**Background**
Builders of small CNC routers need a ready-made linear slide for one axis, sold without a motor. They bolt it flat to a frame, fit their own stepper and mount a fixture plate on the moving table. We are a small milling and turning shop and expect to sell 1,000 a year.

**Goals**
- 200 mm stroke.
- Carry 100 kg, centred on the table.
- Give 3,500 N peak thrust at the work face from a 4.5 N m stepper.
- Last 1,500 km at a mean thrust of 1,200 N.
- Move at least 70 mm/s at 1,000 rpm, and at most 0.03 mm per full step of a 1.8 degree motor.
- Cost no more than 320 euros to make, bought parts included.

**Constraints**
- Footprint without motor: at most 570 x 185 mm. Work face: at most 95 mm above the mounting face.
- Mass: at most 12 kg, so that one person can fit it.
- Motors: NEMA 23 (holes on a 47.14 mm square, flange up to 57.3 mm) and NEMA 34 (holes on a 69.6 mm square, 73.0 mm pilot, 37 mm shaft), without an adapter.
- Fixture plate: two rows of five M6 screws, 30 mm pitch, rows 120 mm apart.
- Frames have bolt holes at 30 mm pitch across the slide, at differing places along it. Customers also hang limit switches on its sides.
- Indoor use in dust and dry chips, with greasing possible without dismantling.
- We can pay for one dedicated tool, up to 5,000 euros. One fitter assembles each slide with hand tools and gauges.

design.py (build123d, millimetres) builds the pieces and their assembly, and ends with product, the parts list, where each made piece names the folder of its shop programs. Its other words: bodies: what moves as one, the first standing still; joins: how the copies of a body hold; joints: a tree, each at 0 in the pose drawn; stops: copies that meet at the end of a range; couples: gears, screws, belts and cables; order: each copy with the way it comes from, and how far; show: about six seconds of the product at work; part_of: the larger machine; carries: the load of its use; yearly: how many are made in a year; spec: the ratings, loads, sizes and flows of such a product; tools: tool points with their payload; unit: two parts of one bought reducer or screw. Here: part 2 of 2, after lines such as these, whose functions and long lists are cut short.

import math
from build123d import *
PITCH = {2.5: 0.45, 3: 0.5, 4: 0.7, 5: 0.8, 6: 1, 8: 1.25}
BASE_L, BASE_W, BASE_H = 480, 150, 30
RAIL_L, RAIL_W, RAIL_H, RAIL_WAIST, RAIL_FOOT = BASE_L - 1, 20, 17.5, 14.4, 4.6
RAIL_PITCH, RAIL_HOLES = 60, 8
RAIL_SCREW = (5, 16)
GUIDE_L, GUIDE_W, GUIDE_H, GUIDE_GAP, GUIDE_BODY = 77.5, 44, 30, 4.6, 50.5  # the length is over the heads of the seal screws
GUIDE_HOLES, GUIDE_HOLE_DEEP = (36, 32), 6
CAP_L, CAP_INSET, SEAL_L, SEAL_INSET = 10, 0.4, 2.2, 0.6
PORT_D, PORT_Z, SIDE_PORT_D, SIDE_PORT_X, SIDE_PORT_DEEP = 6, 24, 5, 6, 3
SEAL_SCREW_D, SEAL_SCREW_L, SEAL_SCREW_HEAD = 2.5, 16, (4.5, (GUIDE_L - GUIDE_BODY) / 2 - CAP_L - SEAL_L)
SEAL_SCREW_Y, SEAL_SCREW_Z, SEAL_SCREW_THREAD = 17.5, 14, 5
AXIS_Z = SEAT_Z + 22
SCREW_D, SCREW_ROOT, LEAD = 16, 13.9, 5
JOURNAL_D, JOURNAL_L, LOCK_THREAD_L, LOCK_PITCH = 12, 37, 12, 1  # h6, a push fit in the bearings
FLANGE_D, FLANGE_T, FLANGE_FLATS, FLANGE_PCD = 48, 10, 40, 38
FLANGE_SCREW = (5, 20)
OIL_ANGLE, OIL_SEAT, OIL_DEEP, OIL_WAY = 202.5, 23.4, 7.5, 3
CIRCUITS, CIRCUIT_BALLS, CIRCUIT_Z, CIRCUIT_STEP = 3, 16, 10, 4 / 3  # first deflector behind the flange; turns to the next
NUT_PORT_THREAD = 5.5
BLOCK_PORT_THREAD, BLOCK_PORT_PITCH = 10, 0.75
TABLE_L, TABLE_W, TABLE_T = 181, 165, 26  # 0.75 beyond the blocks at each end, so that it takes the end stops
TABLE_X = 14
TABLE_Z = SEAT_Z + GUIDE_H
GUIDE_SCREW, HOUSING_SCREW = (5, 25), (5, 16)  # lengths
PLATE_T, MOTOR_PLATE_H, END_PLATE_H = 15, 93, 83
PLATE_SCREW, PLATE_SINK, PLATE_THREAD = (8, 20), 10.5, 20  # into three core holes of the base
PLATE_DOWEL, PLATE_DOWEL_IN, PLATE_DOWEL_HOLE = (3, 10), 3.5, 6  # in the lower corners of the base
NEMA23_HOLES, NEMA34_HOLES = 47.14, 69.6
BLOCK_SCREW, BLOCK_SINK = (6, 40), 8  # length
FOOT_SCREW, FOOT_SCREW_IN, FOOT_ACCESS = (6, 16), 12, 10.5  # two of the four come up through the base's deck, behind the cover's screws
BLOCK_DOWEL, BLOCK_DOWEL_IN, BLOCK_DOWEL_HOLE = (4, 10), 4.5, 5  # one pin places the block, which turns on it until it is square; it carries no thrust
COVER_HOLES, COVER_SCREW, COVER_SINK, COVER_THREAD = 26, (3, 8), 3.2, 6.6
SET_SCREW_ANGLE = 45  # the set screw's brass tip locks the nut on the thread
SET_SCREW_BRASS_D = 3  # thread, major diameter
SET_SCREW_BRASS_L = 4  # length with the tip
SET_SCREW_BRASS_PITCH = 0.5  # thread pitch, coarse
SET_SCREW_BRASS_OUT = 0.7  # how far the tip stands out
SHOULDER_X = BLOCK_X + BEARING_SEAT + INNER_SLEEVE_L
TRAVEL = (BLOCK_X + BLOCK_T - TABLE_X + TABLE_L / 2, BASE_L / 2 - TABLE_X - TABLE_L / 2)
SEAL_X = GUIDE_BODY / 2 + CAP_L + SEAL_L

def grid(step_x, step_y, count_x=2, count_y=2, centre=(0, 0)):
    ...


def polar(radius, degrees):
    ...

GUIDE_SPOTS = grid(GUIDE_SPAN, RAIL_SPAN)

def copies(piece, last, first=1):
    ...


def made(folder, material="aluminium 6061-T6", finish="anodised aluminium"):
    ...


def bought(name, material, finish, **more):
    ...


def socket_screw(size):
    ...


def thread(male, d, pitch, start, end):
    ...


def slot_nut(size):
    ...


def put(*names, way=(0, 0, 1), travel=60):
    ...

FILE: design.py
def guide_unit(k):
    """The parts of guide block k, as it is sold."""
    return [f"Guide block-{k}", *[name for piece, each in (("End cap", 2), ("End seal", 2), ("Bottom wiper", 2), ("Seal screw", 4), ("Block balls", 4)) for name in copies(piece, each * k, each * (k - 1) + 1)]]


GUIDE = f"profile rail and carriage HGR20 with HGH20CA, {RAIL_L} long, 17.75 kN"
BALL_SCREW = "ball screw and nut SFU1605, C7, ends machined to order, 13.5 kN"
THRUST = "angular contact ball bearing 7001B, 12 x 28 x 8, 40 degrees, matched back to back"
TAIL = "deep groove ball bearing 6000-2Z, 10 x 26 x 8"
SET_SCREW = "set screw with brass tip M3 x 4, socket 1.5"
BLOCK_PORT = thread(True, PORT_D, BLOCK_PORT_PITCH, (0, 0, -BLOCK_PORT_THREAD), (0, 0, 0))
MOTOR_SIDE, FAR_SIDE, BELOW = (-1, 0, 0), (1, 0, 0), (0, 0, -1)
NUT_UNIT = ["Ball nut-1", *copies("Deflector", CIRCUITS), *copies("Nut balls", CIRCUITS), *copies("Nut wiper", 2)]

product = {
    "name": "Ball screw linear slide module, SFU1605 on two HGH20 rails, 200 mm stroke",
    "yearly": 1000,
    # A bare axis: it has no motor, cable, sensor or board of its own
    "part_of": "CNC router, which brings the stepper, coupling, driver and limit switches",
    "pieces": {
        "Base": made("base", "aluminium 6063-T6"),
        "Motor plate": made("motor_plate"),
        "End plate": made("end_plate"),
        "Table": made("table"),
        "Fixed block": made("fixed_block"),
        "Nut housing": made("nut_housing"),
        "Bearing cover": made("bearing_cover", "steel C45", "blackened steel"),
        "Locknut": made("locknut", "steel C45", "blackened steel"),
        "Inner sleeve": made("inner_sleeve", "bearing steel 100Cr6", "ground steel"),
        "Outer sleeve": made("outer_sleeve", "bearing steel 100Cr6", "ground steel"),
        "Rail": bought(GUIDE, "bearing steel", "ground steel", grams=1050),
        "Guide block": bought(GUIDE, "bearing steel", "blackened steel", grams=245, threads=[
            *[thread(False, GUIDE_SCREW[0], PITCH[GUIDE_SCREW[0]], (x, y, GUIDE_H), (x, y, GUIDE_H - GUIDE_HOLE_DEEP)) for x, y in grid(*GUIDE_HOLES)],
            *[thread(False, SEAL_SCREW_D, PITCH[SEAL_SCREW_D], (x, y, SEAL_SCREW_Z), (x - math.copysign(SEAL_SCREW_THREAD, x), y, SEAL_SCREW_Z)) for x, y in grid(GUIDE_BODY, 2 * SEAL_SCREW_Y)]]),
        "End cap": bought(GUIDE, "acetal (POM)", "#14734b plastic", threads=[thread(False, PORT_D, BLOCK_PORT_PITCH, (SEAL_X - SEAL_L, 0, PORT_Z), (GUIDE_BODY / 2, 0, PORT_Z))]),
        "End seal": bought(GUIDE, "acetal (POM)", "#b8322a plastic"),
        "Bottom wiper": bought(GUIDE, "acetal (POM)", "black plastic"),
        "Seal screw": bought(GUIDE, "steel", "blackened steel", threads=[thread(True, SEAL_SCREW_D, PITCH[SEAL_SCREW_D], (0, 0, 0), (0, 0, -SEAL_SCREW_L))]),
        "Block balls": bought(GUIDE, "bearing steel", "bright steel"),
        "Rail cap": bought("rail hole cap C5 for size 20 profile rail", "PA6", "#12a066 plastic"),
        "Ball screw": bought(BALL_SCREW, "bearing steel", "bright steel", grams=610, threads=[thread(True, JOURNAL_D, LOCK_PITCH, (0, 0, -JOURNAL_L), (0, 0, LOCK_THREAD_L - JOURNAL_L))]),
        "Ball nut": bought(BALL_SCREW, "bearing steel", "grey steel", grams=175, threads=[
            thread(False, PORT_D, PITCH[PORT_D], (*polar(OIL_SEAT, OIL_ANGLE), -FLANGE_T / 2), (*polar(OIL_SEAT - OIL_DEEP, OIL_ANGLE), -FLANGE_T / 2))]),
        "Deflector": bought(BALL_SCREW, "acetal (POM)", "#e8601c plastic"),
        "Nut balls": bought(BALL_SCREW, "bearing steel", "bright steel"),
        "Nut wiper": bought(BALL_SCREW, "TPU", "white plastic"),
        "Thrust outer ring": bought(THRUST, "bearing steel", "ground steel"),
        "Thrust balls": bought(THRUST, "bearing steel", "bright steel"),
        "Thrust inner ring": bought(THRUST, "bearing steel", "ground steel"),
        "Tail outer ring": bought(TAIL, "bearing steel", "ground steel"),
        "Tail balls": bought(TAIL, "bearing steel", "bright steel"),
        "Tail inner ring": bought(TAIL, "bearing steel", "ground steel"),
        "Lip seal": bought("rotary shaft seal 16 x 22 x 3, type G, NBR", "rubber NBR", "black rubber"),
        "Circlip": bought("shaft circlip DIN 471 10 x 1, groove 9.6 x 1.1", "spring steel", "blackened spring steel"),
        "Nut nipple": bought("funnel grease nipple M6, DIN 3405 C, 90 degrees, for a pointed nozzle", "steel", "zinc steel", threads=[thread(True, PORT_D, PITCH[PORT_D], (0, 0, -NUT_PORT_THREAD), (0, 0, 0))]),
        "Block nipple": bought("funnel grease nipple M6 x 0.75 for guide blocks, head DIN 3405 C, 90 degrees, long thread, for a pointed nozzle", "steel", "zinc steel", threads=[BLOCK_PORT]),
        "Port plug": bought("socket plug M6 x 0.75, 10 long", "steel", "blackened steel", threads=[BLOCK_PORT]),
        "Set screw": bought(SET_SCREW, "steel, 45H", "black steel", grams=0.12, threads=[
            thread(True, SET_SCREW_BRASS_D, SET_SCREW_BRASS_PITCH, (0, 0, SET_SCREW_BRASS_OUT), (0, 0, SET_SCREW_BRASS_L))]),
        "Set screw tip": bought(SET_SCREW, "brass", "brass", grams=0.02),
        "Rail slot nut": slot_nut(RAIL_SCREW[0]),
        "Block slot nut": slot_nut(BLOCK_SCREW[0]),
        "Plate dowel": {"bought": "ISO2338 {}x{}".format(*PLATE_DOWEL)},
        "Block dowel": {"bought": "ISO2338 {}x{}".format(*BLOCK_DOWEL)},
        "Rail screw": socket_screw(RAIL_SCREW),
        "Guide screw": socket_screw(GUIDE_SCREW),
        "Housing screw": socket_screw(HOUSING_SCREW),
        "Flange screw": socket_screw(FLANGE_SCREW),
        "Plate screw": socket_screw(PLATE_SCREW),
        "Block screw": socket_screw(BLOCK_SCREW),
        "Foot screw": socket_screw(FOOT_SCREW),
        "Cover screw": socket_screw(COVER_SCREW),
    },
    "bodies": {
        "frame": ["Base-1"],
        "screw": ["Ball screw-1", "Inner sleeve-1", "Outer sleeve-1", "Locknut-1", "Set screw-1", "Set screw tip-1", *copies("Thrust inner ring", 2), *copies("Thrust balls", 2), "Tail inner ring-1", "Tail balls-1", "Circlip-1"],
        "table": ["Table-1", "Nut housing-1", *NUT_UNIT, *[name for k in range(1, 5) for name in guide_unit(k)], *copies("Guide screw", 16), *copies("Housing screw", 4),
                  *copies("Flange screw", 6), "Nut nipple-1", *copies("Block nipple", 4), *copies("Port plug", 4)],
    },
    "joins": [
        *[[f"Rail cap-{k + 1}", f"Rail-{k // RAIL_HOLES + 1}", "press"] for k in range(2 * RAIL_HOLES)],
        ["Block dowel-1", "Fixed block-1", "press"],
        ["Lip seal-1", "Fixed block-1", "press"],
        ["Lip seal-2", "Bearing cover-1", "press"],
        *[[name, "Ball nut-1", "press"] for name in copies("Nut wiper", 2)],
        ["Tail inner ring-1", "Ball screw-1", "press"],
        ["Circlip-1", "Ball screw-1", "snap"],
    ],
    "joints": [
        {"name": "screw", "type": "hinge", "on": "frame", "moves": "screw", "at": [SHOULDER_X, 0, AXIS_Z], "axis": [1, 0, 0]},
        {"name": "travel", "type": "slide", "on": "frame", "moves": "table", "at": [TABLE_X, 0, TABLE_Z], "axis": [1, 0, 0], "range": list(TRAVEL)},
    ],
    "couples": [{"follows": "screw", "drive": "travel", "ratio": -360 / LEAD, "between": ["Ball screw-1", "Ball nut-1"], "unit": True}],  # right hand, 5 mm a turn
    "stops": [
        {"joint": "travel", "at": TRAVEL[0], "between": ["Table-1", "Fixed block-1"]},
        {"joint": "travel", "at": TRAVEL[1], "between": ["Table-1", "End plate-1"]},
    ],
    "tools": [{"on": "Table-1", "at": [TABLE_X, 0, TABLE_Z + TABLE_T], "payload_kg": 100}],
    "order": [
        {"put": ["Base-1"]},
        put(*copies("Rail slot nut", 16), *copies("Block slot nut", 2), way=FAR_SIDE, travel=BASE_L),
        put(*copies("Rail", 2)),
        put(*copies("Rail screw", 16)),  # 5.7 N m, from the middle outward, with each rail clamped against its shoulder
        put(*copies("Rail cap", 16)),  # once the rails gauge parallel within 0.02
        *[step for k, (x, _) in enumerate(GUIDE_SPOTS, 1) for step in (
            {"group": f"guide {k}", "steps": [
                {"put": guide_unit(k)},
                put(f"Block nipple-{k}", way=FAR_SIDE if x < 0 else MOTOR_SIDE, travel=20),
                put(f"Port plug-{k}", way=MOTOR_SIDE if x < 0 else FAR_SIDE, travel=20)]},
            put(f"@guide {k}", way=MOTOR_SIDE if x < 0 else FAR_SIDE, travel=BASE_L / 2 + 40))],
        {"group": "cover", "steps": [{"put": ["Bearing cover-1"]}, put("Lip seal-2", way=FAR_SIDE, travel=20)]},
        {"group": "fixed bearing", "steps": [
            {"put": ["Fixed block-1"]},
            put("Block dowel-1", way=BELOW, travel=20),
            put("Lip seal-1", way=MOTOR_SIDE, travel=30),
            *[put(f"Thrust outer ring-{k}", f"Thrust balls-{k}", f"Thrust inner ring-{k}", way=MOTOR_SIDE, travel=30) for k in (2, 1)],
            put("@cover", way=MOTOR_SIDE, travel=20),
            put(*copies("Cover screw", 4), way=MOTOR_SIDE, travel=20)]},  # crosswise, with thread locker
        {"group": "drive", "steps": [
            {"put": ["Ball screw-1", *NUT_UNIT]},
            put("Nut nipple-1", way=(0, *polar(1, OIL_ANGLE)), travel=20),
            put("Nut housing-1", way=FAR_SIDE, travel=BASE_L / 2 + 20),
            put(*copies("Flange screw", 6), way=MOTOR_SIDE, travel=30),  # crosswise, to their full 5.7 N m
            put("Inner sleeve-1", way=MOTOR_SIDE, travel=70),
            put("@fixed bearing", way=MOTOR_SIDE, travel=70),
            put("Outer sleeve-1", way=MOTOR_SIDE, travel=50),
            put("Locknut-1", way=MOTOR_SIDE, travel=40),
            put("Set screw-1", "Set screw tip-1", way=(0, *polar(1, 180 - SET_SCREW_ANGLE)), travel=20),
            put("Tail outer ring-1", "Tail balls-1", "Tail inner ring-1", way=FAR_SIDE, travel=20),
            put("Circlip-1", way=FAR_SIDE, travel=20)]},
        put("@drive"),
        put("Plate dowel-3", way=FAR_SIDE, travel=20),
        put("End plate-1", way=FAR_SIDE, travel=30),
        put("Table-1"),  # a spacer gauge sets the guide blocks under their holes
        put(*copies("Guide screw", 16)),  # the far blocks first, against the table's shoulder
        put(*copies("Block screw", 2)),  # 10 N m, with the table pushed against the fixed block, which squares it
        put(*copies("Housing screw", 4)),  # 7 N m, with the table still there: the housing lies on the screw's axis, and holds 6 kN
        put(*copies("Plate screw", 6, 4), way=FAR_SIDE, travel=40),  # with the table run to the far end, so that the nut places the tail bearing
        put(*copies("Plate dowel", 2), way=MOTOR_SIDE, travel=20),
        put("Motor plate-1", way=MOTOR_SIDE, travel=30),
        put(*copies("Plate screw", 3), way=MOTOR_SIDE, travel=40),
        put(*copies("Foot screw", 2), way=BELOW, travel=50),  # 10 N m, with the slide turned over
    ],
    "show": [{"move": {"travel": TRAVEL[1] - 10}, "seconds": 1.8}, {"move": {"travel": TRAVEL[0] + 10}, "seconds": 2.8}, {"move": {"travel": 0}, "seconds": 1.2}],
    "carries": [{"on": ["Table-1"], "newtons": 1000}],
    "spec": {
        "size": [BASE_L + 2 * PLATE_T, TABLE_W, MOTOR_PLATE_H],
        "grams": 9500,
        "mates": [["Motor plate-1", "NEMA 34"], ["Motor plate-1", f"holes {NEMA23_HOLES}"]],
        "work": [{"drive": "screw", "by": "motor", "out": "travel", "travel": 200, "newtons": 3500, "rated": 4500}],
        "loads": [{"on": "Table-1", "newtons": 3500, "way": [1, 0, 0], "at": [TABLE_X, 0, TABLE_Z + TABLE_T]}],
    },
}
